**Kick-off: refuse bunker crane**

Waste-to-energy plants need a crane that mixes refuse in the bunker and feeds the furnace hoppers day and night. We'll offer an overhead bridge crane with a grab, complete with its runway, at 30 a year.

**Work**
- 8 t on the ropes, grab included, of which 4.5 t should be waste.
- Duty group A8, in dust, damp and corrosive gas.
- At least 18 m of lift. The grab's centre must cover at least 15 m across the bunker and 18 m along it.
- At least 35 m/min hoisting, 45 m/min along the bunker and 35 m/min across it. The grab closes within 15 s.
- The open grab stays within a 4.5 m circle, to clear the hopper mouth.
- If power fails, neither grab nor waste may drop.

**Building**
- Span 22.5 m between rail centres. The runway rests on corbels 15.2 m apart, two bays a side, and uses the plants' standard 43 kg/m crane rail.
- The wall stands 900 mm outside the left rail. Roof steel is 5.2 m above the rail tops.
- Crane and runway together weigh at most 70 t.
- Supply is 380 V, 50 Hz, with 92.5 kW of installed drives. Operators, converters and controls sit in separate rooms.

**Upkeep**
Fitters must reach the drives and the hoist on foot. Walkways follow ISO 14122-3, at least 600 mm clear.

**Cost**
Works cost at most €320,000, runway included. Processes and suppliers are open.

**Design reasoning**

**What the bunker asks of the structure**

The worst lift is 8 t at mid-span. I allow 8.8 t for a trolley with an open winch, so 16.8 t rolls on the bridge. A hoist slung under one girder would be cheaper, but it takes headroom from the lift and has to be serviced over the pit. With two girders the trolley runs on top, the ropes fall between them, and fitters work from a deck.

Rolled beams are the simple choice for the girders. An HE 1000 B weighs 314 kg/m and has a second moment of 6.4 × 10⁹ mm⁴. A welded box 1,400 mm deep, with 550 x 12 flanges and two 6 mm webs, weighs about 233 kg/m and gives 9.0 × 10⁹. Against a 70 t limit the box wins, and it resists twist from the walkway too. Four wheels of 41.2 kN on a 3.6 m wheelbase give at worst 41.2 × 9.52 = 392 kN m in each girder. Its own weight and walkway add about 217, so the stress is 609/12.8 = 48 MPa. The sag under trolley and load is 10 mm. The reducer loads the near girder more: at 60% of the rolling load it sees 54 MPa and 12 mm. Diaphragms and a longitudinal flat steady the thin webs. The ends slope up to 620 mm deep, and their end plates bolt to the inner faces of the end carriages.

With the trolley at its end stop, 2.9 m from a rail, one carriage carries about 26 t, and its near wheel takes the larger share, 135 kN. Over the 44 mm flat of the rail head, a 630 mm wheel sees 135,000/(44 × 630) = 4.9 N/mm². At this duty I want hardened treads, in 42CrMo4. Each wheel turns on two 22220 spherical roller bearings, which accept the frame's flexing. The runway beams are welded I sections 1,450 mm deep. Two wheels give about 630 kN m in a 15.2 m bay and the beam adds 100, so 41 MPa.

**Keeping the grab from spinning**

Two ropes on one drum would each need to be about 25 mm, on a drum over 600 mm, and the grab could turn freely. I use four 18 mm ropes, in pairs that meet the grab 780 mm apart. Each carries 19.6 kN, nearly ten times below a breaking load of about 190 kN. The pairs need two drums 900 mm apart, geared one to one. The 500 mm pitch diameter is 27.8 rope diameters. Twenty metres of lift takes 12.7 turns, and with two dead turns that fits in 16 turns of groove. Under the groove 12 mm of wall remains: 19,600/(22 × 12) = 74 MPa of hoop compression.

At the drums 78.5 kN × 0.25 m = 19.6 kN m. A 63 kW motor at 980 rpm gives 614 N m; through 38:1 and losses that is 21.5 kN m, at 40 m/min. Each of the two spring-applied brakes holds 1,000 × 38 = 38 kN m, so either holds the load alone. The driven drum hangs from the reducer's shaft in a spherical coupling. A rigid joint would make a third bearing, and drum and reducer would fight over alignment. Gears and cable-reel chain share a closed case with an oil bath, because dust would grind open teeth away.

**A grab that digs**

A rope-closed grab needs a second winch, and its closing pull lifts it off the heap. A hydraulic grab needs one power cable and closes under its full weight. I choose six pointed tines over two shells, because points pierce tangled refuse where long lips must shear it. A 100 mm cylinder at 18 MPa pushes 141 kN. Its lever about the hinge is 349 mm with the tine shut, its smallest, so the tine gets 49 kN m there. At 1.8 m that is 27 kN at the tip. Load-holding valves on the cylinders keep the tines shut without power. Pump, tank and 18.5 kW motor sit inside the body, and two gasketed hatches reach the oil filter and the oil switch.

Each tine is a closed box of shell, ridge and two rolled backs, with a wear-steel tooth. The hinges are 60 mm steel pins in bronze bushes, held by keeper plates.

**Travel and cables**

Two 4 kW motors give 8.6 kN at the bridge's rails. Some 39 t rolling at about 1% takes 3.8 kN, which leaves 0.12 m/s² at rated force and about 7 s to reach 50 m/min. The trolley's two 1.5 kW motors give 3.7 kN against about 1.7 kN. The geared motors sit straight on the axles, with torque brackets, so there are no line shafts to align.

The 900 mm beside the left rail takes the bridge's feed: flat cables in loops from a track 4 m above the rail. At rest they hang about 75 mm clear of the carriage; how far they sway has to be worked out. A second festoon runs along the near walkway to the trolley. The grab's cable winds on its own drum, chained to the hoist so that both pay out alike.

**Making thirty a year**

Moulds or special sections don't pay at this volume, so frames, drums and grab are welded from cut plate and tube. Only wheels and bearing housings are cast, since those repeat. The cost aim also settles the bearings: the rope and cable drums use the bridge wheels' bearing and housings, so one type serves 13 places. Bearing pads are faced and bored in line after welding, because heat moves them. Our lathe doesn't swing the wheels or drums. Wheels are milled and ground; each rope drum is two tube halves, ground true, with milled grooves.

Wheel and axle are pressed together on the bench and rise into the frame through slots under the bearing seats. Carriages go onto the rails, then the girders, then the finished trolley. In the trolley, the rope drums are lowered in as one with their gears and pedestals, the cable drum follows, and reducer and brakes are lined up on shims. The grab is hung after the trolley is up. For service the gear hood lifts off over the shafts, and each bearing has a grease nipple.

**Check against the brief**

The model that follows still lacks the changes named below. The trolley's side railings and gates, the platform for its drives, railed platforms on the end carriages, new places for the near walkway's and the trolley's junction boxes, a narrower cable hatch and the lighter grab all hold up its release.

- 8 t on the ropes, 22.5 m span: met. The drums need 19.6 of 21.5 kN m, and the near girder's 54 MPa is under a sixth of S355's yield.
- 4.5 t of waste: missed. I estimate the grab at 4.1 t with crosshead and chains, which leaves 3.9 t. Hoist torque would cover 4.5 t (21.1 of 21.5 kN m), but the rating doesn't. Plate in the tines, body and crosshead, roughly 3 t, is where to save: 0.6 t must go, to reach 3.5 t when weighed. Thinner tines have to be checked against 65 kN m, the most a cylinder gives them: 157 kN at the 20 MPa relief, on a 416 mm lever.
- A8: ropes and drums are sized for it, at 9.7 times the pull and 27.8 rope diameters, where ISO 4308-1 asks 9 and 25 for M8. That rests on the rope's breaking load, so its certificate must show at least 177 kN. Weld fatigue, wear and corrosion are to be tested; the welds' stress ranges must be worked out first, above all where diaphragms 850 mm apart carry the trolley rail.
- Lift: met, 20 m. Coverage: met, 16.7 m across and 20.9 m along.
- Speeds: met, 40, 50 and 44 m/min.
- Closing: 13 s at 30 mm/s; the pump slows at high pressure, so to be tested in dense waste.
- Open grab: met, about 3.9 m over the ridges. It has no slewing drive, so its heading is fixed.
- Power failure: brakes and valves hold by design; to be tested.
- Rail, corbels and wall: met, with 43 kg/m rail, two 15.2 m bays a side, and the festoon's carriers 350 mm off the wall.
- Headroom: met, 4.65 m at the highest wall bracket.
- Mass: met on estimates. My allowance is 52 t and a piece-by-piece sum nearer 59 t; to be weighed.
- Supply: met, 63 + 18.5 + 8 + 3 = 92.5 kW. Converters and controls stay in the electrical room.
- Walkways: about 790 mm clear with 1,100 mm handrails. Beside the trolley's ladders, handrails inside the posts would leave only 586 mm; on the far walkway they run between the posts, and the two motor leads outside them, which leaves 620 mm up to the toe board. Missed at the near walkway's left end, which the junction box fills: the box must move off the walkway, to a place still to be worked out. The trolley's right end has three overlapping hoops, 1,100 mm high, since two would leave a gap of 1.1 m. Its left end has a railing over the full width, with a rail 400 mm up because the next sits at 790 mm. Both ends have toe boards. Missed on the trolley's long sides, which are open: they need 1,100 mm railings along every open edge, toe boards and a self-closing gate at each ladder. Their way round the reducer, motor and brakes, which overhang the near edge, and past the cables at the far edge has to be worked out.
- Access on foot: the bridge drives sit just outside the far walkway's railing, but the way there is missed. Its end ladders come up on the carriages' tops, which are 510 mm wide, 345 mm beside the tow mast, and have no side railings. They need platforms at least 600 mm clear, with 1,100 mm railings and toe boards. Missed for the hoist's drive and driven drum: with the trolley parked at its right ladder, the way to them passes the trolley's junction box, which leaves less than 250 mm on either side, and the cable hatch, beside which the middle hoop leaves 590 mm. The box must move out of the way, to a place still to be worked out, and the hatch's right edge must come in by 20 mm, which gives 610 mm. The drums bar the way from there to the left end of the trolley's deck, so a second ladder, set like the first, reaches it from the far walkway's left end. Missed for the trolley's two drives, which hang under that end over the pit. They need a railed platform slung beneath them, reached from the deck through a guarded hatch; the platform's clearance from ropes and grab has to be worked out.
- Works cost: not costed, so the €320,000 stays open until plate, bought parts and hours are priced. Plate weldments, one bearing for bridge wheels and drums, and bought drives serve it.

design.py (build123d, millimetres) builds the pieces and their assembly, and ends with product, the parts list, where each made piece names the folder of its shop programs. Its other words: bodies: what moves as one, the first standing still; joins: how the copies of a body hold; joints: a tree, each at 0 in the pose drawn; loops: pins that close a linkage; couples: gears, screws, belts and cables; cables: drawn only; order: each copy with the way it comes from, and how far; show: about six seconds of the product at work; stands: false if it is held, hung or bolted down; mounted: what a wall, door or bench holds; digs: goes into the ground; carries: the load of its use; yearly: how many are made in a year; spec: the ratings, loads, sizes and flows of such a product; drives: what moves each axis; tools: tool points with their payload. Part 1 of 5:

FILE: design.py
"""Double-girder bunker crane, 8 t x 22.5 m, with a six-tine electro-hydraulic grab, on its runway."""

import math
from collections import defaultdict
from types import SimpleNamespace as Sizes

from build123d import *
from build123d.topology import SkipClean


SIDES = (-1, 1)
BASE = (Align.CENTER, Align.CENTER, Align.MIN)
HUNG = (Align.CENTER, Align.CENTER, Align.MAX)
LEAD_IN = 1  # chamfer on shaft ends, spigots and bores
RELIEF = (3, 0.3)  # where a ground seat meets its shoulder
COVE_R = 2.5  # the round relief at the collars of bridge axles and drum stubs; it ends within the hub's lead-in
FACING = 3  # what is milled off a seat once its frame is welded
WELD_GAP = 0.1  # a rolled shell is drawn shut round its discs before its seam is welded
CLEAR = {8: 9, 12: 13.5, 16: 17.5, 20: 22, 24: 26}  # clearance holes, ISO 273
PORT, PORT_PITCH = 30, 1.5  # M30 x 1.5, for sensors, beacon and oil ports
TAP_DRILL = {6: 5, 8: 6.8, 12: 10.2, 16: 14, 20: 17.5, 24: 21, PORT: PORT - PORT_PITCH}
HEXAGON = {8: (13, 5.3), 12: (18, 7.5), 16: (24, 10), 20: (30, 12.5), 24: (36, 15)}  # ISO 4017: across flats, head
KEYS = {50: (14, 9, 5.5, 3.8), 60: (18, 11, 7, 4.4), 70: (20, 12, 7.5, 4.9), 90: (25, 14, 9, 5.4),
        110: (28, 16, 10, 6.4), 130: (32, 18, 11, 7.4)}  # DIN 6885 by shaft: width, height, depth in shaft, in hub

# ---- Runway. Heights count from the top of its rails.
SPAN = 22500
BAY, BAYS, RUNWAY_FAR = 15200, 2, 7300  # from corbel to corbel
RUNWAY_LEN = BAY * BAYS
BEAM_LEN, RAILS = (BAY - 20) / 3, 5  # plates and rails come in lengths
RAIL_LEN = RUNWAY_LEN / RAILS
RUNWAY_MID = RUNWAY_FAR - RUNWAY_LEN / 2
RAIL_H, RAIL_HEAD, RAIL_FOOT, RAIL_LIP = 140, 70, 114, 12  # rail of 43 kg/m, GB 2585
BEAM_H, BEAM_W, BEAM_FLANGE, BEAM_WEB = 1450, 500, 20, 12
BEAM_WEB_H = BEAM_H - 2 * BEAM_FLANGE
STIFF_W, STIFF_T, STIFF_PITCH, STIFF_COUNT, STIFF_END = 220, 10, 1520, 9, 7550
SNIPE = 25  # corner cut that clears a fillet weld
CLIPS = 10  # pairs to a length of rail
STOP_IN, STOP_W, STOP_H, STOP_T, STOP_CHEEK = 1000, 400, 1100, 20, 90
TARGET, TARGET_X = (220, 200, 6), 230  # the bridge's limit sensors sound against it

# ---- Festoons
TRACK_H, TRACK_W, TRACK_WEB, TRACK_FLANGE = 140, 73, 4.7, 6.9  # IPE 140
CARRIER_L, CARRIER_HALF, SADDLE_R, SADDLE_Z, ROLLER_X = 260, 86, 120, -285, 85
HOIST_FLAT, PUMP_FLAT, MOTOR_FLAT, SIGNAL_FLAT = 22, 11, 8, 11  # thickness of the flat cables; none is over 68 wide, or bent under 5 x this
TROLLEY_STACKS = (HOIST_FLAT + PUMP_FLAT + 2 * MOTOR_FLAT, 3 * SIGNAL_FLAT)  # power, signals
WALL_STACKS = (TROLLEY_STACKS[0] + MOTOR_FLAT, TROLLEY_STACKS[1] + SIGNAL_FLAT)
STACKS_AT, TOW_ROPE_AT = (42, -30), -72  # side by side across a saddle
TOW_GAP, TOW_Z = 40, -185  # the towing arms stand clear of their carriers, and pull them by two short ropes
WALL_X, WALL_TRACK_X, WALL_TRACK_Z = -12150, -11700, 4000
WALL_TRACK_Y = (-22900, 5800)
WALL_ARM, WALL_ARM_LEN, WALL_ARM_FIRST, WALL_ARM_PITCH, WALL_ARMS = 80, 1200, -22500, 2800, 11
WALL_PLATE, WALL_SHELF, UPRIGHT_LEN = (240, 480, 12), (440, 520, 12), 500
WALL_TOW_Y, WALL_PITCH, WALL_CARRIERS, WALL_LOOP = 2500, 3120, 7, 6900
TRACK_Y, TRACK_Z, TRACK_LEN = -3100, 1830, 21900
CARRIERS_X = (-9950, -8700, -7380, -5280, -3110, -70, 3180)
CLAMP_X, CARRIER_PARKED, TROLLEY_LOOP, TOW_ROPE_LOOP, FIRST_LOOP = -10750, 450, 5000, 3900, 3800

GAUGE = 3500
GIRDER_TOP, GIRDER_BOTTOM, GIRDER_END_BOTTOM = 1660, 260, 1040
GIRDER_W, GIRDER_FLANGE, GIRDER_WEB, GIRDER_IN = 550, 12, 6, 488
SLOPE_FROM, SLOPE, SLOPE_R = 8800, 25, 30
WEB_SPLICE, BOTTOM_SPLICE = 4700, 5600  # butt welds, staggered; the other long plates come in thirds
DIAPHRAGM_T, DIAPHRAGM_PITCH, DIAPHRAGMS, DIAPHRAGM_H, SHORT_DIAPHRAGM_H = 6, 1700, 11, 1330, 400
LAST_DIAPHRAGM = DIAPHRAGM_PITCH * (DIAPHRAGMS + 1) / 2  # under the trolley's outer wheels at the end of its run
FLAT_W, FLAT_T, FLAT_LEN, FLAT_DOWN = 80, 8, 17400, 500  # web stiffener
END_PLATE_W, END_PLATE_T, END_PLATE_Z = 800, 20, (150, 1680)
END_BOLTS = [(side * 335, z) for side in SIDES for z in (450, 700, 950, 1200)]
KNEE, KNEE_T = (320, 700), 10
BAR, BAR_LEN = 60, 5340  # trolley rail of square bar, four lengths a girder
BAR_STOP = (400, 480, 20)
WALK_OUT, DECK_T, TOE_Z, TOE_T = 1100, 4, (200, 380), 6
POST, POST_WALL, POST_PITCH, POSTS = 60, 3, 2400, 10
BRACKET_H, BRACKET_T, POST_FOOT = 300, 10, 0
WALK_TOP, HANDRAIL, HANDRAIL_LEN, KNEE_RAIL = GIRDER_BOTTOM + DECK_T, 40, 5420, 30
HANDRAIL_Z = [WALK_TOP + top - HANDRAIL for top in (560, 1100)]  # ISO 14122-3
EDGE_BAR_H, GAP_RAIL_Z = 100, 705  # toe board and rail where the girder slopes away from the walkway
RUNG, RUNG_PITCH, STRINGER = (25, 400), 300, (60, 8)  # the pitch at most, ISO 14122-4
END_LADDER_Y, END_LADDER_FOOT, TROLLEY_LADDER_AT = 820, 120, (10100, 450)
TRACK_ARM_LEN = 290
FOOT_PLATE = (100, 100, 8)  # under posts and hoops

# ---- End carriages
CAR_LEN, CAR_Z, CAR_W, CAR_FLANGE, CAR_BELLY = 7100, (120, 1300), 510, 12, 5400
WHEELBASE = 6200
CAR_END, CAR_END_T, CAR_WINDOW = (620, 730, 1330), 25, (330, 200, 720)
SWEEP_GAP, SWEEP_LUG = 10, 30  # an end plate clears its rail by this, and reaches so far down beside the head
BUFFER_Z, SENSOR_AT = 950, (272, 1000)  # they face the stop plate and its target
PAD_Z, PAD_T = (160, 1270), 30
CAR_DIAPHRAGMS_Y = (GAUGE / 2 - 350, GAUGE / 2 + 350, 2600)  # behind both edges of a girder's pad, and before the wheel
HOOP_D, HOOP_WALL, HOOP_R, HOOP_W, HOOP_H, HOOP_Y, HOOP_RAIL_Z = 34, 4, 130, 400, 1180, -2850, 480
MAST, MAST_X = 120, 150

# ---- Wheel sets in two sizes
LARGE = Sizes(
    name="Large", use="Bridge", tread=630, flange=680, groove=96, rim=140, rim_in=520, wheel_web=40, hub=190, hub_len=170, root=5,
    seat=110, press=0.09, land=106, journal=100, nose=90, spacer=130, key_len=140,
    bearing=(100, 180, 46), ring_d=(132, 158), seal_w=15, outer_seal=(125, 12),  # 22220
    spigot=210, spigot_len=70, cap=290, cap_t=22, pcd=250, bolt=16, bolt_len=40,
    inside=444, web=6, pad=360, pad_t=25 - FACING, rib_at=150, buffer=(200, 20),
    gear_from=60, gear_t=240, gear_w=340, motor_at=360, motor_d=240, motor_len=760, tab_at=615, tab_bolt=20, post=70)
SMALL = Sizes(
    name="Small", use="Trolley", tread=315, flange=350, groove=76, rim=110, rim_in=245, wheel_web=28, hub=120, hub_len=110, root=3,
    seat=70, press=0.07, land=66, journal=60, nose=50, spacer=80, key_len=90,
    bearing=(60, 110, 28), ring_d=(82, 96), seal_w=10, outer_seal=(80, 8),  # 22212
    spigot=135, spigot_len=46, cap=195, cap_t=18, pcd=165, bolt=12, bolt_len=30,
    inside=220, web=8, pad=220, pad_t=20 - FACING, rib_at=90, buffer=(100, 12),
    gear_from=50, gear_t=140, gear_w=220, motor_at=200, motor_d=170, motor_len=480, tab_at=375, tab_bolt=12, post=45)
for size in (LARGE, SMALL):
    size.web_out = size.inside / 2 + size.web
    size.face = size.web_out + size.pad_t  # where the housing's flange seats
    size.shoulder = size.face - size.bearing[2]
    size.post_len = size.pad_t + size.gear_from
    size.tip = size.face + size.gear_from + size.gear_t  # the driven axle's end
    size.nipple_at = size.ring_d[1] / 2 - 3
PRESS, SEAT_FIT, SPIGOT_PLAY, SLIP, KEY_GRIP = 0.06, 0.02, 0.15, 0.05, 0.04  # bushes s6, bearings m6 and H7, spigots e8, pins f7, keyways P9
END_FLOAT = 0.5  # behind each bearing, for the width of the welded frame
FLATTENING = 0.03  # of wheel and rail under the crane's weight
TAB_T, RETAINER_T, RECESS, NIPPLE, CENTRE_DEPTH, WEB_HOLE = 16, 10, 4, 6, 7, 18
WHEEL_RIB_T, AXLE_ROOM, FLANGE_TAPER = 10, 6, 1
GIRDER_HALF = SPAN / 2 - LARGE.web_out - PAD_T - END_PLATE_T
THIRD = 2 * GIRDER_HALF / 3

# ---- Trolley. Sizes count from the middle of its frame, on top of its rails.
TROLLEY_X = 4700
FRAME_LEN, FRAME_W, FRAME_Z, FRAME_DECK_T, FRAME_END_T = 4460, 4000, (30, 694), 6, 20
DECK_TOP = FRAME_Z[1] + FRAME_DECK_T
FRAME_BELLY, FRAME_END_W, TROLLEY_WHEELBASE = (3100, 270, 10), 400, 3600
TROLLEY_BUFFER_Z, TROLLEY_SENSOR_AT = 300, (162, 380)
CROSS_BEAM, CROSS_BEAMS_X = (150, 250, 5), (-2080, -1310, 1000, 2080)
ROPE_HATCH, CABLE_HATCH = (1750, 1100), (200, 900)
RAILINGS_AT = ((2060, 160), (2170, -1075), (2170, 1320))  # the middle one stands behind the others, and overlaps both
RAILING_W, RAILING_H = 1250, 1075
END_RAIL_X, END_RAIL_NEAR, END_RAIL_H, STANCHIONS_Y = -2050, -2620, (790, 1210), (-1850, -250, 600, 1930)  # the left railing ends in a loop
END_LOW_RAIL_H, TROLLEY_TOES_X = 400, (-2075, 2230)
KNEE_RAIL_LEN = RAILING_W + HOOP_D
TOW_X, TOW, HANGER, HANGER_Z, TOW_CARRIER_X = 2150, 100, (200, 100, 5), (-270, 1080), 2010
TOW_ROOT_Y, BRACE_X = -1780, (1370, 1560)
BEACON_AT, SOUNDER, LAMP = (1690, -2300), (370, 220, 170), (95, 160, 210)  # the lamp: off the middle, diameter, height

# ---- Hoist. Drums, gears
GRAB_X = -350
ROPE_D, PITCH_D, GROOVE_PITCH, GROOVE_R, GROOVE_DEPTH = 18, 500, 22, 10, 7.5
DRUM_TUBE_D, DRUM_WALL, DRUM_HALF, DISC_PROUD = 498, 20, 1600, 10  # seamless tube
DRUM_D, DRUM_IN = PITCH_D - ROPE_D + 2 * GROOVE_DEPTH, DRUM_TUBE_D - 2 * DRUM_WALL
GROOVED_HALF, SEAL_TRACK = 520, 60  # these lengths are ground true
ROPE_Y, WOUND_TURNS = 150, 12  # two of them stay on at the foot of the lift
GROOVE_FROM, GROOVE_TURNS, GROOVE_ARC = -3 * 360 - 135, 16, 18  # degrees from where the rope leaves
GROOVE_SEAT = 110  # degrees of the groove's section, between its flanks
CLAMPS_AT = (40, 90, 140)  # rope clamps, degrees round the last turn
ROPE_CLAMP_H, ROPE_CLAMP_BOLT = 28, 16
ROPE_GUARD_W, ROPE_GUARD_BAR = ROPE_HATCH[1] + 120, 780
ROPE_GUARD_OFF = (PITCH_D + ROPE_D + HOOP_D) / 2 + KNEE_RAIL + 4
MODULE, TEETH, GEAR_T, BACKLASH = 6, 150, 80, 0.5
DRUM_GAP = MODULE * TEETH
DRUMS_X = (GRAB_X - DRUM_GAP / 2, GRAB_X + DRUM_GAP / 2)
HUB_D, HUB_LEN, HUB_OUT, DISC_T, DISC_PCD, DISC_BOLT, DISC_IN = 170, 280, 80, 25, 360, 20, 160
STUB_SEAT, STUB_NOSE, STUB_COLLAR, TAIL_D, TAIL_BORE, TAIL_LEN = 270, 130, 145, 60, 36, 145
COUPLING, COUPLING_FLANGE, COUPLING_PCD, COUPLING_BOLTS = (310, 200, 125), (420, 20), 370, 12  # spigot, hub, radius of the ball
END_DISC_T = 30 - FACING
PEDESTAL_Y, PEDESTAL_T, PEDESTAL_R, FOOT = 1900, 30, 160, (480, 200, 25)
PEDESTAL_TIE = 160  # the bar between the two bearings of the gear pedestal
SEAT_T, CELL_H, CELL_BASE, CELL_BOLT_X, FOOT_BOLT_X = 20, 60, 18, 205, 110
SHELF, SHELF_X, SHELF_GUSSET_H = (1000, 450, 30), 50, 330
SHELF_GUSSETS_X = (SHELF_X - 400, SHELF_X + 400)
SIDE_SHELF, CELL_BOX, CELL_BOX_AT, CELL_BOX_BOLT = (660, 450, 10), (220, 180, 380), (-980, -2260), 120  # it sums the load cells
REDUCER, REDUCER_Y, REDUCER_H, REDUCER_RATIO = (-420, 340, 380, 360), -2140, 560, 38  # x from, x to, width, half height
REDUCER_BOLTS = [(-50 + sx * 330, sy * 110 - 30) for sx in SIDES for sy in SIDES]
REDUCER_SHIM, BRAKE_SHIM, SHIM_T = (110, 90), (220, 130), 3  # picked to suit when the drive is lined up
AXIS_Z = FRAME_Z[1] + SHELF[2] + SHIM_T + REDUCER_H
PEDESTAL_H = AXIS_Z - DECK_TOP - SEAT_T - CELL_H - FOOT[2]
MOTOR_D, MOTOR_LEN = 560, 860
MOTOR_FLANGE, MOTOR_PCD, MOTOR_SPIGOT, MOTOR_SHAFT, MOTOR_SHAFT_LEN = 550, 500, (450, 5), 75, 140  # IEC 60072 FF500
BRAKES_AT, BRAKE_D, BRAKE_H, BRAKE_BOLTS_Y = (1080, 1310), 315, 300, (-250, 250)  # from the motor's flange
SHOE_LIFT, BRAKE_TOP = 1.25, 295
TABLE, TABLE_X = (600, 700, 30), 1575
BRAKE_GUARD, BRAKE_GUARD_X, BRAKE_GUARD_BOLTS = (464, 380, 290), 1635, (-290, 180)  # width, height, ledge
BRAKE_APRON = (-380, -210, -280, 180)  # the guard's low left step: from, to, foot, top
BRAKE_HOOD, BRAKE_HOOD_BACK, HOOD_LAND, ROOF_T = (410, 240, 300), 105, 8, 8  # its top step: width, height, depth
CHAIN_PITCH, SPROCKET_TEETH, CHAIN_LINKS, CHAIN_Y = 25.4, 25, 104, 1742  # 16B-1, ISO 606
SPROCKET_R = CHAIN_PITCH / 2 / math.sin(math.pi / SPROCKET_TEETH)
CHAIN_CENTRES = (CHAIN_LINKS - SPROCKET_TEETH) / 2 * CHAIN_PITCH
REEL_X, REEL_NEAR, CABLE_D = DRUMS_X[1] + CHAIN_CENTRES, -500, 32
REEL_D, REEL_FLANGE, REEL_FLANGE_Y = PITCH_D - CABLE_D, (640, 6), (-260, 560)
REEL_START, REEL_PITCH, REEL_TURNS, REEL_END = -100, CABLE_D + 2, 12, 60  # its cable ends so many turns and degrees on
REEL_END_Z = REEL_START - REEL_PITCH * (REEL_TURNS + REEL_END / 360)
REEL_WINDOW = (REEL_END + 23, 50, REEL_END_Z - 24, REEL_END_Z + 24)  # middle, opening, from, to
HOOD_X, HOOD_Y, HOOD_TOP, HOOD_T, HOOD_R, HOOD_FOOT = (-1300, 1400), (1560, 1770), 1790, 3, 4, 60
HOOD_CORNER, HOOD_SKIRT, HOOD_PLAY, CASE_GAP = 260, 30, 1, 10  # the hood's cheeks drop inside the trough's; a seal fills the gap round each drum and stub
CASE_PLUGS_Z = (45, 170)  # above the deck: the drain, and the filler, whose sill is the oil level
FINAL_SWITCH_AT, FINAL_BOLT_X, FINAL_PIVOT, FINAL_LEVER = (660, -75), 100, Vector(0, -55, 100), 260
TRIP_WEIGHT, TRIP_OVER = (120, 40, 80), 150  # a wedge socket lifts it so far above the top of the hoist's range

# ---- Grab. Heights count from the tines' hinges
GRAB_DOWN, GRAB_TURN, TINES = 6450, -8, 6
TINE_ANGLES = [30 + 360 / TINES * k for k in range(TINES)]
BODY_D, BODY_WALL, BODY_Z = 940, 10, (-110, 1540)
HATCH_ANGLES, COVER_ARC, COVER_Z, COVER_T = (240, 60), 31, (520, 1100), 4  # before the filter and the oil switch
HATCH, GASKET_T, GASKET_SQUEEZE = (22, 560, 1060), 3, 0.5  # opening in degrees, from, to
COVER_R = BODY_D / 2 + GASKET_T - GASKET_SQUEEZE
COVER_BOLTS = [(side * 13.3, z) for side in SIDES for z in (560, 810, 1060)]  # degrees from its middle, height
FLOOR, TANK_Z, TANK_T = (1000, 14), 420, 10
DRAIN = (6, TANK_Z + TANK_T + 4, TANK_Z + TANK_T + 19)  # its sill is the tank deck's weld
BODY_WINDOWS = [(angle, *DRAIN) for angle in TINE_ANGLES] + [(angle, *HATCH) for angle in HATCH_ANGLES]
HOSE_D, HOSE_HOLE, HOSE_HOLES_Z, HOSE_DROPS_R = 20, 40, (1020, 650), (370, 330)  # behind each cylinder
PUMP_SEAT, PORT_BOSS, O_RING = (440, 250, 25), (70, 20), (270, 5)
COLLAR, COLLAR_Z = (1080, 20), 1380
LID_D, LID_T, LID_FLANGE_T, LID_IN, LID_PCD, LID_BOLTS = 1080, 30, 25, 860, 1020, 12
LID_TOP = BODY_Z[1] + LID_FLANGE_T + LID_T
PIN_D, LUG_T, KEEPER, KEEPER_IN, KEEPER_BOLTS = 60, 20, (50, 140, 10), 20, [(48, -48), (48, 48)]
KEEPER_SLOT, KEEPER_SLOT_R = 10.5, 0.5
HINGE, CYLINDER_TOP = Vector(600, 0), Vector(700, 1180)  # radius, height
BODY_RIB_GAP, TINE_RIB_GAP, HEAD_GAP = 172, 70, 62
BOSS_D, BOSS_LEN, BUSH_D, BUSH_LEN, BUSH_COLLAR, BOSS_NIPPLE_ANGLE = 120, 146, 75, 55, (100, 12), 110
ROD_PIN, SHELL_CENTRE = Vector(340, 240), Vector(480, -620)  # from the hinge, tine open
SHELL_R, SHELL_T, SHELL_FROM, SHELL_TURN, SHELL_STRAIGHT = 740, 10, 105, 110, 650
SHELL_ARC = math.radians(SHELL_TURN) * (SHELL_R + SHELL_T / 2)
SHELL_EDGE, SHELL_EDGE_R = [(0, 200), (480, 490), (SHELL_ARC + SHELL_STRAIGHT, 40)], 500  # along the flat, half width
TOOTH_LEN, TOOTH_H, TOOTH_PAST, TOOTH_TIP = 340, 95, 40, 8
RIB_END, RIDGE_T, RIDGE_H = 620, 20, (245, 190, 130)  # along the shell; the ridge's height there, halfway on and at the end of the curve
HAUNCH, HAUNCH_SLOPE, HAUNCH_PLAY = 300, 20, 1  # the ribs reach through slots in the shell so far along, and their lower edge rises by that angle
BACK_T, BACK_SLOPE, BACK_STEEPEST, BACK_GAP = 6, 28, 42, 1  # the back falls from the ridge by that slope, where it looks that way
BACK_SECTION, BACK_RADII = [(106, 253), (374, 815), (1092, 768), (1778, -15)], (485, 885)  # as it leaves the rolls
TINE_SWING = 56
BORE, ROD_D, BARREL_D, BARREL_LEN = 100, 63, 120, 760
GUARD_W, GUARD_H, GUARD_T, GUARD_R, GUARD_OFF, GUARD_Z, GUARD_BOLTS = 240, 130, 4, 8, 90, (140, 800), (240, 640)
HEAD_PIN_Z, HEAD_BASE, LINK_X, LINK_UP, LINK_HOLE, CROSSHEAD_T = 1790, 1040, 390, 230, 56, 60
HEAD_KNEE, HEAD_TOE = (230, 130), 12  # the lugs taper from there to their toes, outside the lid's bolts
HEAD_GUSSET = (150, 390, 170, 16)  # from the middle, length, height, thickness
LINK_LEN, CHAIN_WIRE, CHAIN_STEP, CHAIN_COUNT, CONNECTOR_STEP, SOCKET_LEN, SOCKET_Y = 400, 26, 78, 3, 133, 460, 55
PLUG_BOX, PLUG_BOX_AT, LID_GLAND_AT = (220, 240, 260), (340, -200), (285, -255)
PUMP_PCD, VALVE_BOLT_Y, VALVE_D, VALVE_H, PORTS_R = 400, 110, 300, 160, 330

# ---- Junction boxes: each stands on two bolts and has nine glands on top
BOX, BOX_BOLT_X, GLAND_PITCH, GLAND_H = (380, 400), 220, 120, 30
BRIDGE_BOX_AT, BRIDGE_BOX_H = (10620, 720), 1000  # on the near walkway, along and out from its girder
TROLLEY_BOX_AT, TROLLEY_BOX_H = (1720, -700), 700
WALL_BOX_AT = (WALL_X + WALL_PLATE[2] + WALL_SHELF[0] / 2, -23400, 2300)
BRIDGE_EARTH_AT, TROLLEY_EARTH_AT, EARTH_H = (340, -120), (-330, -120), 40  # a stud beside each box on the crane

BRIDGE_REACH = RUNWAY_LEN / 2 - STOP_IN - CAR_LEN / 2 - CAR_END_T - LARGE.buffer[0]
BRIDGE_RANGE = (RUNWAY_MID - BRIDGE_REACH, RUNWAY_MID + BRIDGE_REACH)
TROLLEY_REACH = 2 * BAR_LEN - FRAME_LEN / 2 - FRAME_END_T - SMALL.buffer[0]
TROLLEY_RANGE = (-TROLLEY_REACH - TROLLEY_X, TROLLEY_REACH - TROLLEY_X)
HOIST_RANGE, ROPE_A_DEGREE = (-4300, 15700), -math.pi * PITCH_D / 360
TROLLEY_LEVEL = GIRDER_TOP + BAR


def polar(radius, angle):
    return Vector(radius, 0).rotate(Axis.Z, angle)


def spaced(pitch, count):
    """Evenly spaced places about 0."""
    return [(k - (count - 1) / 2) * pitch for k in range(count)]


FILTER_AT, OIL_SWITCH_AT = (tuple(polar(PORTS_R, angle))[:2] for angle in HATCH_ANGLES)


def rod_pin_at(swing):
    return HINGE + ROD_PIN.rotate(Axis.Z, -swing)


CYLINDER_LEN = (rod_pin_at(0) - CYLINDER_TOP).length
STROKE = (rod_pin_at(TINE_SWING) - CYLINDER_TOP).length - CYLINDER_LEN


# ======== Shapes that several pieces share. Plates lie about z = 0; bars, tubes and turned pieces run along z.

def plate(length, width, thickness, holes=()):
    """A rectangular plate; holes are (x, y, diameter)."""
    with BuildPart() as part:
        with BuildSketch():
            Rectangle(length, width)
            for x, y, d in holes:
                with Locations((x, y)):
                    Circle(d / 2, mode=Mode.SUBTRACT)
        extrude(amount=thickness / 2, both=True)
    return part.part


def shaped_plate(corners, thickness, holes=()):
    with BuildPart() as part:
        with BuildSketch():
            with BuildLine():
                Polyline(*corners, close=True)
            make_face()
            for x, y, d in holes:
                with Locations((x, y)):
                    Circle(d / 2, mode=Mode.SUBTRACT)
        extrude(amount=thickness / 2, both=True)
    return part.part


def disc(outside, inside, thickness, holes=()):
    with BuildPart() as part:
        with BuildSketch():
            Circle(outside / 2)
            if inside:
                Circle(inside / 2, mode=Mode.SUBTRACT)
            for x, y, d in holes:
                with Locations((x, y)):
                    Circle(d / 2, mode=Mode.SUBTRACT)
        extrude(amount=thickness / 2, both=True)
    return part.part


def circle_of(pcd, count, d=None, start=45):
    """The places of a bolt circle, or with d its holes."""
    points = [polar(pcd / 2, start + 360 / count * k) for k in range(count)]
    return [(p.X, p.Y, d) if d else (p.X, p.Y) for p in points]


def box_tube(width, height, wall, length):
    """Cold-formed hollow section, EN 10219."""
    with BuildPart() as part:
        with BuildSketch():
            RectangleRounded(width, height, 2 * wall)
            RectangleRounded(width - 2 * wall, height - 2 * wall, wall, mode=Mode.SUBTRACT)
        extrude(amount=length)
    return part.part


def stepped(steps, start, inside=False):
    """(radius, z) along steps of (diameter, length), with a lead-in on every edge that stands out."""
    way, points, z = (-1 if inside else 1), [], start
    for k, (d, length) in enumerate(steps):
        r = d / 2
        first, last = (not 0 <= j < len(steps) or way * (d - steps[j][0]) > 4 * LEAD_IN for j in (k - 1, k + 1))
        if d == 0:
            first = last = False
        points += [(r - way * LEAD_IN, z), (r, z + LEAD_IN)] if first else [(r, z)]
        z += length
        points += [(r, z - LEAD_IN), (r - way * LEAD_IN, z)] if last else [(r, z)]
    return points


def turned(outside, inside=(), start=0):
    """A round piece from its outer and inner steps."""
    inside = inside or [(0, sum(length for _, length in outside))]
    with BuildPart() as part:
        with BuildSketch(Plane.XZ):
            with BuildLine():
                Polyline(*stepped(outside, start), *stepped(inside, start, True)[::-1], close=True)
            make_face()
        revolve(axis=Axis.Z)
    return part.part


def relieved(d, length):
    """The steps of a ground seat that starts at a shoulder."""
    width, depth = RELIEF
    return [(d - 2 * depth, width), (d, length - width)]


def shaft(steps, start, cove=None):
    """A solid one, with a centre hole of 60 degrees in each end. A cove is (seat's diameter, z of the collar's face, the way the seat runs)."""
    end = start + sum(length for _, length in steps)
    with BuildPart() as part:
        with BuildSketch(Plane.XZ):
            with BuildLine():
                Polyline(*stepped(steps, start), (0, end), (0, start), close=True)
            make_face()
            if cove:
                d, collar, way = cove
                with Locations((d / 2 + LEAD_IN, collar)):
                    Rectangle(COVE_R, 2 * COVE_R, align=(Align.MAX, Align.CENTER))
                    with Locations((0, way * COVE_R)):
                        Circle(COVE_R, mode=Mode.SUBTRACT)
        revolve(axis=Axis.Z)
        with Locations(Pos(0, 0, start), Pos(0, 0, end) * Rot(180, 0, 0)):
            Cone(CENTRE_DEPTH * math.tan(math.radians(30)), 0, CENTRE_DEPTH, align=BASE, mode=Mode.SUBTRACT)
    return part.part


def shaft_keyway(d, middle, length):
    width, _, depth, _ = KEYS[d]
    with BuildPart() as cutter:
        with BuildSketch(Plane.YZ.offset(d / 2 - depth)):
            with Locations((0, middle)):
                SlotOverall(length, width - KEY_GRIP, rotation=90)
        extrude(amount=depth + 1)
    return cutter.part


def hub_keyway(d, length=2000):
    width, _, _, depth = KEYS[d]
    with BuildPart() as cutter:
        Box(d / 2 + depth, width, length, align=(Align.MIN, Align.CENTER, Align.CENTER))
    return cutter.part


def folded(path, thickness, radius, width):
    """A strip along the path of its middle, bent with that inner radius."""
    with BuildPart() as part:
        with BuildSketch():
            with BuildLine():
                FilletPolyline(*path, radius=radius + thickness / 2)
            trace(line_width=thickness)
        extrude(amount=width / 2, both=True)
    return part.part


def hoop(width, height):
    """A railing hoop of tube that stands on z = 0."""
    with BuildPart() as part:
        with BuildLine(Plane.XZ) as path:
            FilletPolyline((-width / 2, 0), (-width / 2, height), (width / 2, height), (width / 2, 0), radius=HOOP_R)
        with BuildSketch():
            with Locations((-width / 2, 0)):
                Circle(HOOP_D / 2)
                Circle(HOOP_D / 2 - HOOP_WALL, mode=Mode.SUBTRACT)
        sweep(path=path.wire())
    return part.part


def rolled_tube(outside, inside, z_from, z_to):
    with BuildPart() as part:
        with BuildSketch(Plane.XY.offset(z_from)):
            Circle(outside / 2)
            Circle(inside / 2, mode=Mode.SUBTRACT)
        extrude(amount=z_to - z_from)
    return part.part


def shell_strip(r, thickness, middle, opening, z_from, z_to):
    """So many degrees of a tube whose inner radius is r."""
    with BuildPart() as part:
        with BuildSketch(Plane.XZ.rotated((0, 0, middle - opening / 2))):
            with Locations((r, z_from)):
                Rectangle(thickness, z_to - z_from, align=Align.MIN)
        revolve(axis=Axis.Z, revolution_arc=opening)
    return part.part


def radial(r, angle, z):
    """A plane that looks outward from a tube's face."""
    return Plane(polar(r, angle) + Vector(0, 0, z), z_dir=polar(1, angle))


def keyhole(s, bore):
    """A housing's bore, open downward for the axle."""
    with BuildSketch() as sketch:
        Circle(bore / 2)
        Rectangle(s.journal + AXLE_ROOM, s.tread, align=(Align.CENTER, Align.MAX))
    return sketch.sketch


def wheel_web(s, length, heights, wheelbase):
    low, high = heights
    with BuildPart() as part:
        with BuildSketch():
            Rectangle(length, high - low)
            with Locations(*[(x, (s.tread - low - high) / 2) for x in spaced(wheelbase, 2)]):
                add(keyhole(s, s.spigot + 4), mode=Mode.SUBTRACT)
        extrude(amount=s.web / 2, both=True)
    return part.part


def wheel_rib(s, heights):
    """Two straddle each wheel behind its bearing pads, and share the flanges' thrust between both webs"""
    low, high = heights
    with BuildPart() as part:
        with BuildSketch():
            with Locations((0, (low + high) / 2)):
                Rectangle(s.inside, high - low)
            with Locations((0, s.tread / 2)):
                RectangleRounded(s.rim + 20, s.flange, 20, mode=Mode.SUBTRACT)
        extrude(amount=WHEEL_RIB_T / 2, both=True)
    return part.part


def rail_sweep(s, width, top):
    """The foot of an end plate, about the rail's top. It sweeps the rail, lands on it if a wheel breaks, and its lugs keep it there."""
    notch = s.groove + 2 * SWEEP_GAP
    toe = notch / 2 + SWEEP_LUG
    with BuildSketch() as sketch:
        Polygon((-toe, -SWEEP_LUG), (toe, -SWEEP_LUG), (width / 2, top), (-width / 2, top), align=None)
        with Locations((0, SWEEP_GAP)):
            RectangleRounded(notch, 2 * SWEEP_LUG, SWEEP_GAP, align=(Align.CENTER, Align.MAX), mode=Mode.SUBTRACT)
    return sketch.sketch


# ======== Runway

def make_runway_flange():
    return plate(BEAM_W, BEAM_LEN, BEAM_FLANGE)


def make_runway_web():
    return plate(BEAM_LEN, BEAM_WEB_H, BEAM_WEB)


def make_runway_stiffener():
    h = BEAM_WEB_H / 2
    return shaped_plate([(SNIPE, -h), (STIFF_W, -h), (STIFF_W, h), (SNIPE, h), (0, h - SNIPE), (0, SNIPE - h)], STIFF_T)


def make_runway_stop_plate():
    return plate(STOP_W, STOP_H - STOP_T, STOP_T)


def make_sensor_target():
    return plate(*TARGET)


def make_runway_stop_cheek():
    return shaped_plate([(0, -RAIL_H), (STOP_IN - 100, -RAIL_H), (STOP_IN - 100, 0), (150, STOP_H), (0, STOP_H)], STOP_T)


def make_wall_plate():
    """With four holes for M16 anchors."""
    w, h, t = WALL_PLATE
    return plate(w, h, t, [(sx * (w / 2 - 35), sy * (h / 2 - 35), CLEAR[16]) for sx in SIDES for sy in SIDES])


def make_wall_shelf():
    return plate(*WALL_SHELF, [(0, side * BOX_BOLT_X, CLEAR[12]) for side in SIDES])


def make_wall_arm():
    return box_tube(WALL_ARM, WALL_ARM, 4, WALL_ARM_LEN)


def make_wall_upright():
    return box_tube(WALL_ARM, WALL_ARM, 4, UPRIGHT_LEN)


# ======== Girders and walkways. They are straight, as they stand under load: the camber of span / 1000 is left out

def belly_path(start, lift):
    """The girder's underside from a splice to its end, lift above the bottom face of its flange."""
    shift = lift * math.tan(math.radians(SLOPE / 2))
    slope_to = SLOPE_FROM + (GIRDER_END_BOTTOM - GIRDER_BOTTOM) / math.tan(math.radians(SLOPE))
    low, high = GIRDER_BOTTOM + lift, GIRDER_END_BOTTOM + lift
    return [(start, low), (SLOPE_FROM - shift, low), (slope_to - shift, high), (GIRDER_HALF, high)]


def make_girder_top_flange():
    return plate(THIRD, GIRDER_W, GIRDER_FLANGE)


def make_girder_bottom_flange():
    return plate(2 * BOTTOM_SPLICE, GIRDER_W, GIRDER_FLANGE)


def make_girder_end_flange():
    return folded(belly_path(BOTTOM_SPLICE, GIRDER_FLANGE / 2), GIRDER_FLANGE, SLOPE_R, GIRDER_W)


def make_girder_web():
    return plate(2 * WEB_SPLICE, GIRDER_TOP - GIRDER_BOTTOM - 2 * GIRDER_FLANGE, GIRDER_WEB)


def make_girder_end_web():
    top, corners = GIRDER_TOP - GIRDER_FLANGE, belly_path(WEB_SPLICE, GIRDER_FLANGE)
    with BuildPart() as part:
        with BuildSketch() as outline:
            with BuildLine():
                Polyline(*corners, (GIRDER_HALF, top), (WEB_SPLICE, top), close=True)
            make_face()
            fillet(outline.vertices().sort_by_distance(corners[1])[0], SLOPE_R)
            fillet(outline.vertices().sort_by_distance(corners[2])[0], SLOPE_R + GIRDER_FLANGE)
        extrude(amount=GIRDER_WEB / 2, both=True)
    return part.part


def diaphragm_outline(height):
    w = GIRDER_IN / 2
    return [(SNIPE - w, 0), (-w, -SNIPE), (-w, -height), (w, -height), (w, -SNIPE), (w - SNIPE, 0)]


def make_diaphragm():
    with BuildPart() as part:
        with BuildSketch():
            Polygon(*diaphragm_outline(DIAPHRAGM_H), align=None)
            with Locations((0, -DIAPHRAGM_H / 2 - 80)):
                SlotOverall(800, 220, rotation=90, mode=Mode.SUBTRACT)
            with Locations(*[(side * GIRDER_IN / 2, -FLAT_DOWN) for side in SIDES]):
                Rectangle(2 * FLAT_W, FLAT_T + 1, mode=Mode.SUBTRACT)
        extrude(amount=DIAPHRAGM_T / 2, both=True)
    return part.part


def make_short_diaphragm():
    return shaped_plate(diaphragm_outline(SHORT_DIAPHRAGM_H), DIAPHRAGM_T)


def make_web_stiffener():
    return plate(FLAT_LEN / 3, FLAT_W, FLAT_T)


def make_girder_end_plate():
    """Its outrigger carries the end of the walkway."""
    w, (low, high), out = END_PLATE_W / 2, END_PLATE_Z, WALK_OUT + TOE_T
    corners = [(-w, low), (out, low), (out, TOE_Z[1]), (w, TOE_Z[1]), (w, high), (-w, high)]
    return shaped_plate(corners, END_PLATE_T, [(y, z, CLEAR[24]) for y, z in END_BOLTS])


def make_girder_knee():
    reach, drop = KNEE
    return shaped_plate([(0, 0), (0, -drop), (60, -drop), (reach, -60), (reach, 0)], KNEE_T)


def make_trolley_rail():
    with BuildPart() as part:
        Box(BAR, BAR, BAR_LEN, align=BASE)
    return part.part


def make_trolley_stop_plate():
    return plate(*BAR_STOP)


def make_trolley_stop_cheek():
    return shaped_plate([(0, 0), (250, 0), (250, 60), (60, BAR_STOP[1]), (0, BAR_STOP[1])], BAR_STOP[2])


def bracket_nose():
    """It reaches under the toe board, and takes the foot of a post."""
    step, out = TOE_Z[0] - GIRDER_BOTTOM, WALK_OUT + TOE_T
    return [(out, POST_FOOT - GIRDER_BOTTOM), (out, step), (WALK_OUT, step), (WALK_OUT, 0)]


def make_walkway_bracket():
    w = GIRDER_IN / 2
    return shaped_plate([(-w, 0), (-w, -60), (w, -BRACKET_H), *bracket_nose()], BRACKET_T)


def make_end_bracket():
    """Where the girder has sloped away, it starts from the deck's edge bar."""
    start = GIRDER_W / 2 + FLAT_T
    return shaped_plate([(start, 0), (start, -FLAT_W), *bracket_nose()], BRACKET_T)


EDGE_BAR_LEN = GIRDER_HALF - spaced(POST_PITCH, POSTS)[-2] - BRACKET_T / 2


def make_edge_bar():
    """One under the deck's inner edge carries it; one on top is its toe board."""
    return plate(EDGE_BAR_LEN, EDGE_BAR_H, FLAT_T)


def make_walkway_deck():
    return plate(THIRD, WALK_OUT - GIRDER_W / 2, DECK_T)


def make_walkway_box_deck():
    """The length that carries the junction box."""
    x, y = BRIDGE_BOX_AT[0] - THIRD, BRIDGE_BOX_AT[1] - (WALK_OUT + GIRDER_W / 2) / 2
    return plate(THIRD, WALK_OUT - GIRDER_W / 2, DECK_T, [(x, y + side * BOX_BOLT_X, CLEAR[12]) for side in SIDES])


def make_toe_board():
    return plate(THIRD, TOE_Z[1] - TOE_Z[0], TOE_T)


def make_track_post():
    return box_tube(POST, POST, POST_WALL, TRACK_Z + TRACK_H / 2 - POST_FOOT)


def make_railing_post():
    return box_tube(POST, POST, POST_WALL, HANDRAIL_Z[1] + HANDRAIL - POST_FOOT)


def make_handrail():
    return box_tube(HANDRAIL, HANDRAIL, 2, HANDRAIL_LEN)


def make_bay_handrail():
    """From post to post on the far walkway, for room beside the trolley's ladders."""
    return box_tube(HANDRAIL, HANDRAIL, 2, POST_PITCH - POST)


def make_track_arm():
    return box_tube(POST, POST, POST_WALL, TRACK_ARM_LEN)


END_LADDER_H, TROLLEY_LADDER_H = CAR_Z[1] + CAR_FLANGE - WALK_TOP, TROLLEY_LEVEL + DECK_TOP - WALK_TOP


def make_ladder_rung():
    with BuildPart() as part:
        Cylinder(RUNG[0] / 2, RUNG[1])
    return part.part


def make_end_stringer():
    """From the walkway up to an end carriage; its foot leans on the girder's end plate."""
    half, top = STRINGER[0] / 2, END_LADDER_H + STRINGER[0] / 2
    return shaped_plate([(-half, 0), (END_LADDER_FOOT, 0), (END_LADDER_FOOT, TOE_Z[1] - WALK_TOP), (half, top / 2), (half, top), (-half, top)], STRINGER[1])


def make_trolley_stringer():
    """From the far walkway up to the parked trolley's deck; its arm lies on the girder."""
    half, top, arm = STRINGER[0] / 2, TROLLEY_LADDER_H + STRINGER[0] / 2, GIRDER_TOP - WALK_TOP
    tip = TROLLEY_LADDER_AT[1] - GIRDER_W / 2 + 50
    return shaped_plate([(-half, 0), (half, 0), (half, arm), (tip, arm), (tip, arm + half), (half, arm + 3 * half), (half, top), (-half, top)], STRINGER[1])


# ======== End carriages

def make_carriage_web():
    return wheel_web(LARGE, CAR_LEN, CAR_Z, WHEELBASE)


def make_large_wheel_rib():
    return wheel_rib(LARGE, CAR_Z)


def make_carriage_top_flange():
    return plate(CAR_W, CAR_LEN, CAR_FLANGE)


def make_carriage_bottom_flange():
    return plate(CAR_W, CAR_BELLY, CAR_FLANGE)


def make_carriage_diaphragm():
    return plate(LARGE.inside, CAR_Z[1] - CAR_Z[0], DIAPHRAGM_T, [(0, side * 280, 260) for side in SIDES])


def make_carriage_end_plate():
    """Tapped for the buffer and the limit sensor; the wheel shows in its window."""
    (width, waist, top), (window_w, sill, lintel) = CAR_END, CAR_WINDOW
    with BuildPart() as part:
        with BuildSketch():
            with Locations((0, (waist + top) / 2)):
                Rectangle(width, top - waist)
            with Locations((0, (CAR_Z[0] + waist) / 2)):
                Rectangle(CAR_W, waist - CAR_Z[0])
            add(rail_sweep(LARGE, window_w + 60, CAR_Z[0]))
            with Locations((0, (sill + lintel) / 2)):
                RectangleRounded(window_w, lintel - sill, 30, mode=Mode.SUBTRACT)
        extrude(amount=CAR_END_T / 2, both=True)
        with Locations((0, BUFFER_Z)):
            Hole(LARGE.buffer[1] / 2)
        with Locations(SENSOR_AT):
            Hole(PORT / 2)
    return part.part


def make_girder_pad():
    middle = sum(PAD_Z) / 2
    return plate(END_PLATE_W, PAD_Z[1] - PAD_Z[0], PAD_T, [(y, z - middle, 24) for y, z in END_BOLTS] + [(0, 0, 440)])


def make_foot_plate():
    return plate(*FOOT_PLATE)


def make_step_hoop():
    return hoop(HOOP_W, HOOP_H)


def make_hoop_rail():
    return box_tube(KNEE_RAIL, KNEE_RAIL, 2, HOOP_W + HOOP_D)


def make_hoop_gusset():
    return shaped_plate([(0, FOOT_PLATE[2]), (50, FOOT_PLATE[2]), (50, 0), (300, 0), (300, 80), (60, 760), (0, 760)], KNEE_T)


def make_tow_mast():
    return box_tube(MAST, MAST, 5, WALL_TRACK_Z - CAR_Z[1] - CAR_FLANGE)


def make_mast_arm():
    return box_tube(POST, POST, POST_WALL, -SPAN / 2 - MAST_X - MAST / 2 - WALL_TRACK_X - CARRIER_HALF - TOW_GAP)


# ======== Wheel sets

def wheel_section(s):
    """Half of the wheel's section, (radius, z), with draft on hub and rim. Its last two points are the flange's guiding face."""
    face = s.groove / 2 + FLANGE_TAPER
    return [(s.seat / 2, s.hub_len / 2 - LEAD_IN), (s.seat / 2 + LEAD_IN, s.hub_len / 2), (s.hub / 2, s.hub_len / 2),
            (s.hub / 2 + 6, s.wheel_web / 2), (s.rim_in / 2 - 6, s.wheel_web / 2), (s.rim_in / 2, s.rim / 2),
            (s.flange / 2 - 2, s.rim / 2), (s.flange / 2, face + 3), (s.flange / 2 - 3, face), (s.tread / 2, s.groove / 2)]


def web_holes(s):
    return circle_of((s.hub + s.rim_in) / 2, 4)


def wheel_blank(s):
    half = wheel_section(s)
    with BuildPart() as part:
        with BuildSketch(Plane.XZ) as section:
            with BuildLine():
                Polyline(*half, *[(r, -z) for r, z in half[::-1]], close=True)
            make_face()
            fillet([v for v in section.vertices() if abs(abs(v.Y) - s.wheel_web / 2) < 0.01], s.wheel_web / 2)
            fillet([v for v in section.vertices() if abs(v.X - s.tread / 2) < 0.01], s.root)
        revolve(axis=Axis.Z)
    return part.part


def wheel(s):
    """Cast steel with hardened tread and flanges. Too large for the lathe, so it is milled and ground"""
    with BuildPart() as part:
        add(wheel_blank(s))
        with Locations(*web_holes(s)):
            Hole(WEB_HOLE / 2)
        add(hub_keyway(s.seat), mode=Mode.SUBTRACT)
    return part.part


def axle(s, driven):
    """The wheel passes freely over the land, and is pressed up to the collar on the bench."""
    journal = s.bearing[2] + 3
    plain = relieved(s.journal + SEAT_FIT, journal)
    nose = [*relieved(s.journal + SEAT_FIT, s.bearing[2] + s.cap_t + 8), (s.nose - SLIP, s.gear_from + s.gear_t - s.cap_t - 8)]
    beside = s.shoulder - s.hub_len / 2
    seat = (s.seat + s.press, s.hub_len - 2)
    cove = (seat[0], -s.hub_len / 2, 1) if s is LARGE else None
    steps = [*plain[::-1], (s.spacer, beside), *([seat] if cove else relieved(*seat)), (s.land, beside + 2), *(nose if driven else plain)]
    with BuildPart() as part:
        add(shaft(steps, -s.shoulder - journal, cove))
        add(shaft_keyway(s.seat, 0, s.key_len), mode=Mode.SUBTRACT)
        if driven:
            add(shaft_keyway(s.nose, s.tip - s.gear_t / 2, s.key_len), mode=Mode.SUBTRACT)
            with Locations((0, 0, s.tip)):
                CounterBoreHole(TAP_DRILL[s.tab_bolt] / 2, s.tab_bolt / 2, s.bolt_len, s.bolt_len + 10)
    return part.part


def spacer(s):
    """Between hub and bearing; the inner seal runs on it."""
    length = s.shoulder - s.hub_len / 2
    return turned([(s.spacer, length)], [(s.land + 0.2, length)])


def housing(s, through):
    """Flanged bearing housing; z = 0 is its seat. The outer ring slides in it up to the shoulder. The grease nipple goes into its face."""
    seal_d, seal_w = s.outer_seal
    inside = [(s.bearing[1] + SEAT_FIT, s.spigot_len + END_FLOAT), (s.ring_d[1] + 4, RECESS - END_FLOAT)]
    inside += [(s.journal + 4, s.cap_t - RECESS - seal_w), (seal_d, seal_w)] if through else [(0, s.cap_t - RECESS)]
    with BuildPart() as part:
        add(turned([(s.spigot - SPIGOT_PLAY, s.spigot_len), (s.cap, s.cap_t)], inside, -s.spigot_len))
        with Locations(Plane.XY.offset(s.cap_t)):
            with Locations(*circle_of(s.pcd, 4)):
                Hole(CLEAR[s.bolt] / 2)
            with Locations((0, s.nipple_at)):
                Hole(NIPPLE / 2, s.cap_t - RECESS + 0.1)
    return part.part


def bearing_pad(s):
    """The pads of a frame are faced and bored in line once it is welded."""
    with BuildPart() as part:
        with BuildSketch():
            RectangleRounded(s.pad, s.pad, s.pad / 10)
            add(keyhole(s, s.spigot), mode=Mode.SUBTRACT)
        extrude(amount=s.pad_t / 2, both=True)
        with Locations(*circle_of(s.pcd, 4)):
            Hole(s.bolt / 2)
    return part.part


def torque_post(s):
    with BuildPart() as part:
        Cylinder(s.post / 2, s.post_len, align=BASE)
        with Locations((0, 0, s.post_len)):
            CounterBoreHole(TAP_DRILL[s.tab_bolt] / 2, s.tab_bolt / 2, 2 * s.tab_bolt)
    return part.part


def make_bridge_wheel():
    return wheel(LARGE)


def make_trolley_wheel():
    return wheel(SMALL)


def make_bridge_axle():
    return axle(LARGE, False)


def make_bridge_drive_axle():
    return axle(LARGE, True)


def make_trolley_axle():
    return axle(SMALL, False)


def make_trolley_drive_axle():
    return axle(SMALL, True)


def make_large_spacer():
    return spacer(LARGE)


def make_small_spacer():
    return spacer(SMALL)


def make_large_blind_housing():
    return housing(LARGE, False)


def make_large_open_housing():
    return housing(LARGE, True)


def make_small_blind_housing():
    return housing(SMALL, False)


def make_small_open_housing():
    return housing(SMALL, True)


def make_large_bearing_pad():
    return bearing_pad(LARGE)


def make_small_bearing_pad():
    return bearing_pad(SMALL)


def make_large_torque_post():
    return torque_post(LARGE)


def make_small_torque_post():
    return torque_post(SMALL)


# ======== Trolley frame

HOOD_BOLTS = [(x + side * HOOD_FOOT * 0.6, y) for x, side in zip(HOOD_X, SIDES) for y in spaced(120, 2)]  # from the case's middle plane
DECK_GLAND_AT = (-1620, 1000)
BEAM_OUT = GAUGE / 2 + SMALL.web_out
TABLE_TOP = AXIS_Z - BRAKE_H - SHIM_T
MOTOR_X = DRUMS_X[1] + REDUCER[1]
TABLE_EDGE_BOLTS = [(BRAKE_GUARD_X + x - TABLE_X, -TABLE[1] / 2, 0) for x in BRAKE_GUARD_BOLTS]


def make_trolley_web():
    return wheel_web(SMALL, FRAME_LEN, FRAME_Z, TROLLEY_WHEELBASE)


def make_small_wheel_rib():
    return wheel_rib(SMALL, FRAME_Z)


def make_trolley_diaphragm():
    """Behind the reducer's gussets and the two inner cross beams, and under the drums' pedestals"""
    return plate(SMALL.inside, FRAME_Z[1] - FRAME_Z[0], SMALL.web)


def make_trolley_bottom_flange():
    return plate(*FRAME_BELLY)


def make_trolley_end_plate():
    low, high = FRAME_Z
    with BuildPart() as part:
        with BuildSketch():
            with Locations((0, (low + high) / 2)):
                Rectangle(FRAME_END_W, high - low)
            add(rail_sweep(SMALL, SMALL.inside, low))
        extrude(amount=FRAME_END_T / 2, both=True)
        with Locations((0, TROLLEY_BUFFER_Z)):
            Hole(SMALL.buffer[1] / 2)
        with Locations(TROLLEY_SENSOR_AT):
            Hole(PORT / 2)
    return part.part

def make_trolley_deck():
    bolted = ((TROLLEY_BOX_AT, BOX_BOLT_X), (FINAL_SWITCH_AT, FINAL_BOLT_X))
    with BuildPart() as part:
        with BuildSketch():
            Rectangle(FRAME_LEN + 2 * FRAME_END_T, FRAME_W)
            with Locations((GRAB_X, 0)):
                RectangleRounded(*ROPE_HATCH, 80, mode=Mode.SUBTRACT)
            with Locations((REEL_X + PITCH_D / 2, 100)):
                RectangleRounded(*CABLE_HATCH, 80, mode=Mode.SUBTRACT)
            with Locations(DECK_GLAND_AT):
                Circle(60, mode=Mode.SUBTRACT)
            with Locations(*[(x + side * half, y) for (x, y), half in bolted for side in SIDES]):
                Circle(CLEAR[12] / 2, mode=Mode.SUBTRACT)
        extrude(amount=FRAME_DECK_T / 2, both=True)
    return part.part


def make_cross_beam():
    return box_tube(*CROSS_BEAM, GAUGE - 2 * SMALL.web_out)


def make_reducer_shelf():
    dx, dy = DRUMS_X[1] - SHELF_X, REDUCER_Y + FRAME_W / 2 + SHELF[1] / 2
    return plate(*SHELF, [(x + dx, y + dy, 24) for x, y in REDUCER_BOLTS])


SIDE_SHELF_AT = (SHELF_X - (SHELF[0] + SIDE_SHELF[0]) / 2, -(FRAME_W + SIDE_SHELF[1]) / 2)


def make_side_shelf():
    x, y = (at - middle for at, middle in zip(CELL_BOX_AT, SIDE_SHELF_AT))
    return plate(*SIDE_SHELF, [(x, y + side * CELL_BOX_BOLT, CLEAR[12]) for side in SIDES])


def make_shelf_gusset():
    reach = FRAME_W / 2 + SHELF[1] - BEAM_OUT - 20
    return shaped_plate([(0, 0), (-reach, 0), (-reach, -80), (0, -SHELF_GUSSET_H)], 20)


def make_brake_table():
    """Its front edge is tapped for the guard."""
    with BuildPart() as part:
        add(plate(*TABLE, [(MOTOR_X + x - TABLE_X, y, 16) for x in BRAKES_AT for y in BRAKE_BOLTS_Y]))
        with Locations(*[Plane(at, z_dir=(0, -1, 0)) for at in TABLE_EDGE_BOLTS]):
            CounterBoreHole(TAP_DRILL[12] / 2, 12 / 2, 32, 36)
    return part.part


def brake_guard_path():
    _, height, ledge = BRAKE_GUARD
    return [(-HOOD_T / 2, BRAKE_APRON[2]), (-HOOD_T / 2, height), (ledge, height)]


def brake_guard_outline(top):
    """Its front, up to that height."""
    half, (left, right, foot, step), sill = BRAKE_GUARD[0] / 2, BRAKE_APRON, -TABLE[2]
    return [(left, foot), (right, foot), (right, sill), (half, sill), (half, top), (-half, top), (-half, step), (left, step)]


LEVER_NOTCH = (BRAKE_GUARD[2] - BRAKE_HOOD_BACK - HOOD_LAND, BRAKE_HOOD[0] - 2 * HOOD_LAND)


def make_brake_guard():
    """A stepped front, and a ledge that is notched for the brakes' levers."""
    _, height, ledge = BRAKE_GUARD
    with BuildPart() as part:
        add(folded(brake_guard_path(), HOOD_T, HOOD_R, -2 * BRAKE_APRON[0]))
        with BuildSketch(Plane.ZY):
            Polygon(*brake_guard_outline(height + HOOD_T), align=None)
        extrude(amount=ledge, both=True, mode=Mode.INTERSECT)
        with Locations((ledge, height)):
            Box(2 * LEVER_NOTCH[0], 2 * HOOD_T, LEVER_NOTCH[1], mode=Mode.SUBTRACT)
        with Locations(*[Plane((0, 0, z), z_dir=(1, 0, 0)) for z in BRAKE_GUARD_BOLTS]):
            Cylinder(CLEAR[12] / 2, 10, mode=Mode.SUBTRACT)
    return part.part


def make_brake_guard_rib():
    """One at each edge of the guard stands on the table, and carries the ledge."""
    (_, height, ledge), foot = BRAKE_GUARD, TABLE[2] / 2
    top = height + HOOD_T / 2
    return shaped_plate([(0, foot), (ledge, foot), (ledge, top), (0, top)], HOOD_T)


def brake_hood_path():
    half, depth = BRAKE_HOOD[0] / 2, BRAKE_HOOD[2]
    return [(-half, depth), (-half, 0), (half, 0), (half, depth)]


def make_brake_hood():
    return folded(brake_hood_path(), HOOD_T, HOOD_R, BRAKE_HOOD[1])


def make_brake_shim():
    return plate(*BRAKE_SHIM, SHIM_T, [(0, 0, CLEAR[16])])


def make_reducer_shim():
    return plate(*REDUCER_SHIM, SHIM_T, [(0, 0, CLEAR[24])])


def make_table_leg():
    """It reaches round the deck's edge, from the end beam's web up to the table."""
    top, edge, out = TABLE_TOP - TABLE[2] - FRAME_Z[1], BEAM_OUT - FRAME_W / 2, BEAM_OUT + REDUCER_Y - TABLE[1] / 2 + 20
    return shaped_plate([(0, 0), (edge, 0), (edge, top), (out, top), (out, top - 80), (0, -SHELF_GUSSET_H)], 20)


def make_load_cell_seat():
    return plate(FOOT[0], FOOT[1], SEAT_T, [(side * CELL_BOLT_X, 0, 16) for side in SIDES])


def make_reel_stool():
    return plate(FOOT[0] - 120, FOOT[1], SEAT_T + CELL_H, [(side * FOOT_BOLT_X, side * 60, 16) for side in SIDES])


def make_pedestal_foot():
    return plate(FOOT[0] - 140, FOOT[1], FOOT[2], [(side * FOOT_BOLT_X, side * 60, CLEAR[16]) for side in SIDES])


def pedestal(count):
    """An upright for so many bearings side by side."""
    base, axes = FOOT[0] / 2 - 85, [(x, 0) for x in spaced(DRUM_GAP, count)]
    with BuildPart() as part:
        with BuildSketch():
            with Locations(*axes):
                Circle(PEDESTAL_R)
                Polygon((-PEDESTAL_R, 0), (-base, -PEDESTAL_H), (base, -PEDESTAL_H), (PEDESTAL_R, 0), align=None)
            if count > 1:
                Rectangle(DRUM_GAP, PEDESTAL_TIE)
        extrude(amount=PEDESTAL_T / 2, both=True)
        with Locations(*axes):
            Hole(LARGE.spigot / 2)
            with Locations(*circle_of(LARGE.pcd, 4)):
                Hole(LARGE.bolt / 2)
    return part.part


def make_pedestal():
    return pedestal(1)


def make_gear_pedestal():
    """Its two seats are bored in one set-up, and fix the gears' centre distance."""
    return pedestal(2)


def make_trolley_railing():
    return hoop(RAILING_W, RAILING_H)


END_RAIL_FAR = STANCHIONS_Y[-1] + HANDRAIL / 2


def make_end_rail():
    """The handrail loops back to the first stanchion, where the knee rail goes on."""
    knee, hand = END_RAIL_H
    with BuildPart() as part:
        with BuildLine() as path:
            FilletPolyline((STANCHIONS_Y[0], knee), (END_RAIL_NEAR, knee), (END_RAIL_NEAR, hand), (END_RAIL_FAR, hand), radius=HOOP_R)
        with BuildSketch(Plane.YZ.offset(STANCHIONS_Y[0])):
            with Locations((knee, 0)):
                Circle(HOOP_D / 2)
                Circle(HOOP_D / 2 - HOOP_WALL, mode=Mode.SUBTRACT)
        sweep(path=path.wire())
    return part.part


def make_end_knee_rail():
    return rolled_tube(HOOP_D, HOOP_D - 2 * HOOP_WALL, 0, END_RAIL_FAR - STANCHIONS_Y[0])


def make_stanchion():
    return box_tube(HANDRAIL, HANDRAIL, HOOP_WALL, END_RAIL_H[1] + HOOP_D / 2 - FOOT_PLATE[2])


def make_knee_rail():
    return box_tube(KNEE_RAIL, KNEE_RAIL, 2, KNEE_RAIL_LEN)


def make_trolley_toe_board():
    """One stands across each end of the deck."""
    return plate(FRAME_W, EDGE_BAR_H, TOE_T)


HANGER_Y = TRACK_Y - CARRIER_HALF - TOW_GAP


def make_tow_beam():
    return box_tube(TOW, TOW, 5, TOW_ROOT_Y - HANGER_Y)


def make_tow_hanger():
    return box_tube(*HANGER, HANGER_Z[1] - HANGER_Z[0])


def make_tow_brace():
    """A flat strut that laps the deck and lies under the tow beam's tip."""
    edge, tip = 100 - FRAME_W / 2, HANGER_Y + 30
    corners = [(BRACE_X[0], edge), (TOW_X - TOW / 2, tip), (TOW_X + TOW / 2, tip), (TOW_X + TOW / 2, tip + 120), (BRACE_X[1], edge)]
    return shaped_plate(corners, FOOT_PLATE[2])


ROOF_AT = (BRAKE_GUARD_X, REDUCER_Y - TABLE[1] / 2 + BRAKE_HOOD_BACK + BRAKE_HOOD[2] / 2)


def make_beacon_plate():
    """The roof of the brakes' hood."""
    width, _, depth = BRAKE_HOOD
    return plate(width + 2 * HOOD_LAND, depth + 2 * HOOD_LAND, ROOF_T, [(BEACON_AT[0] - ROOF_AT[0], BEACON_AT[1] - ROOF_AT[1], PORT)])
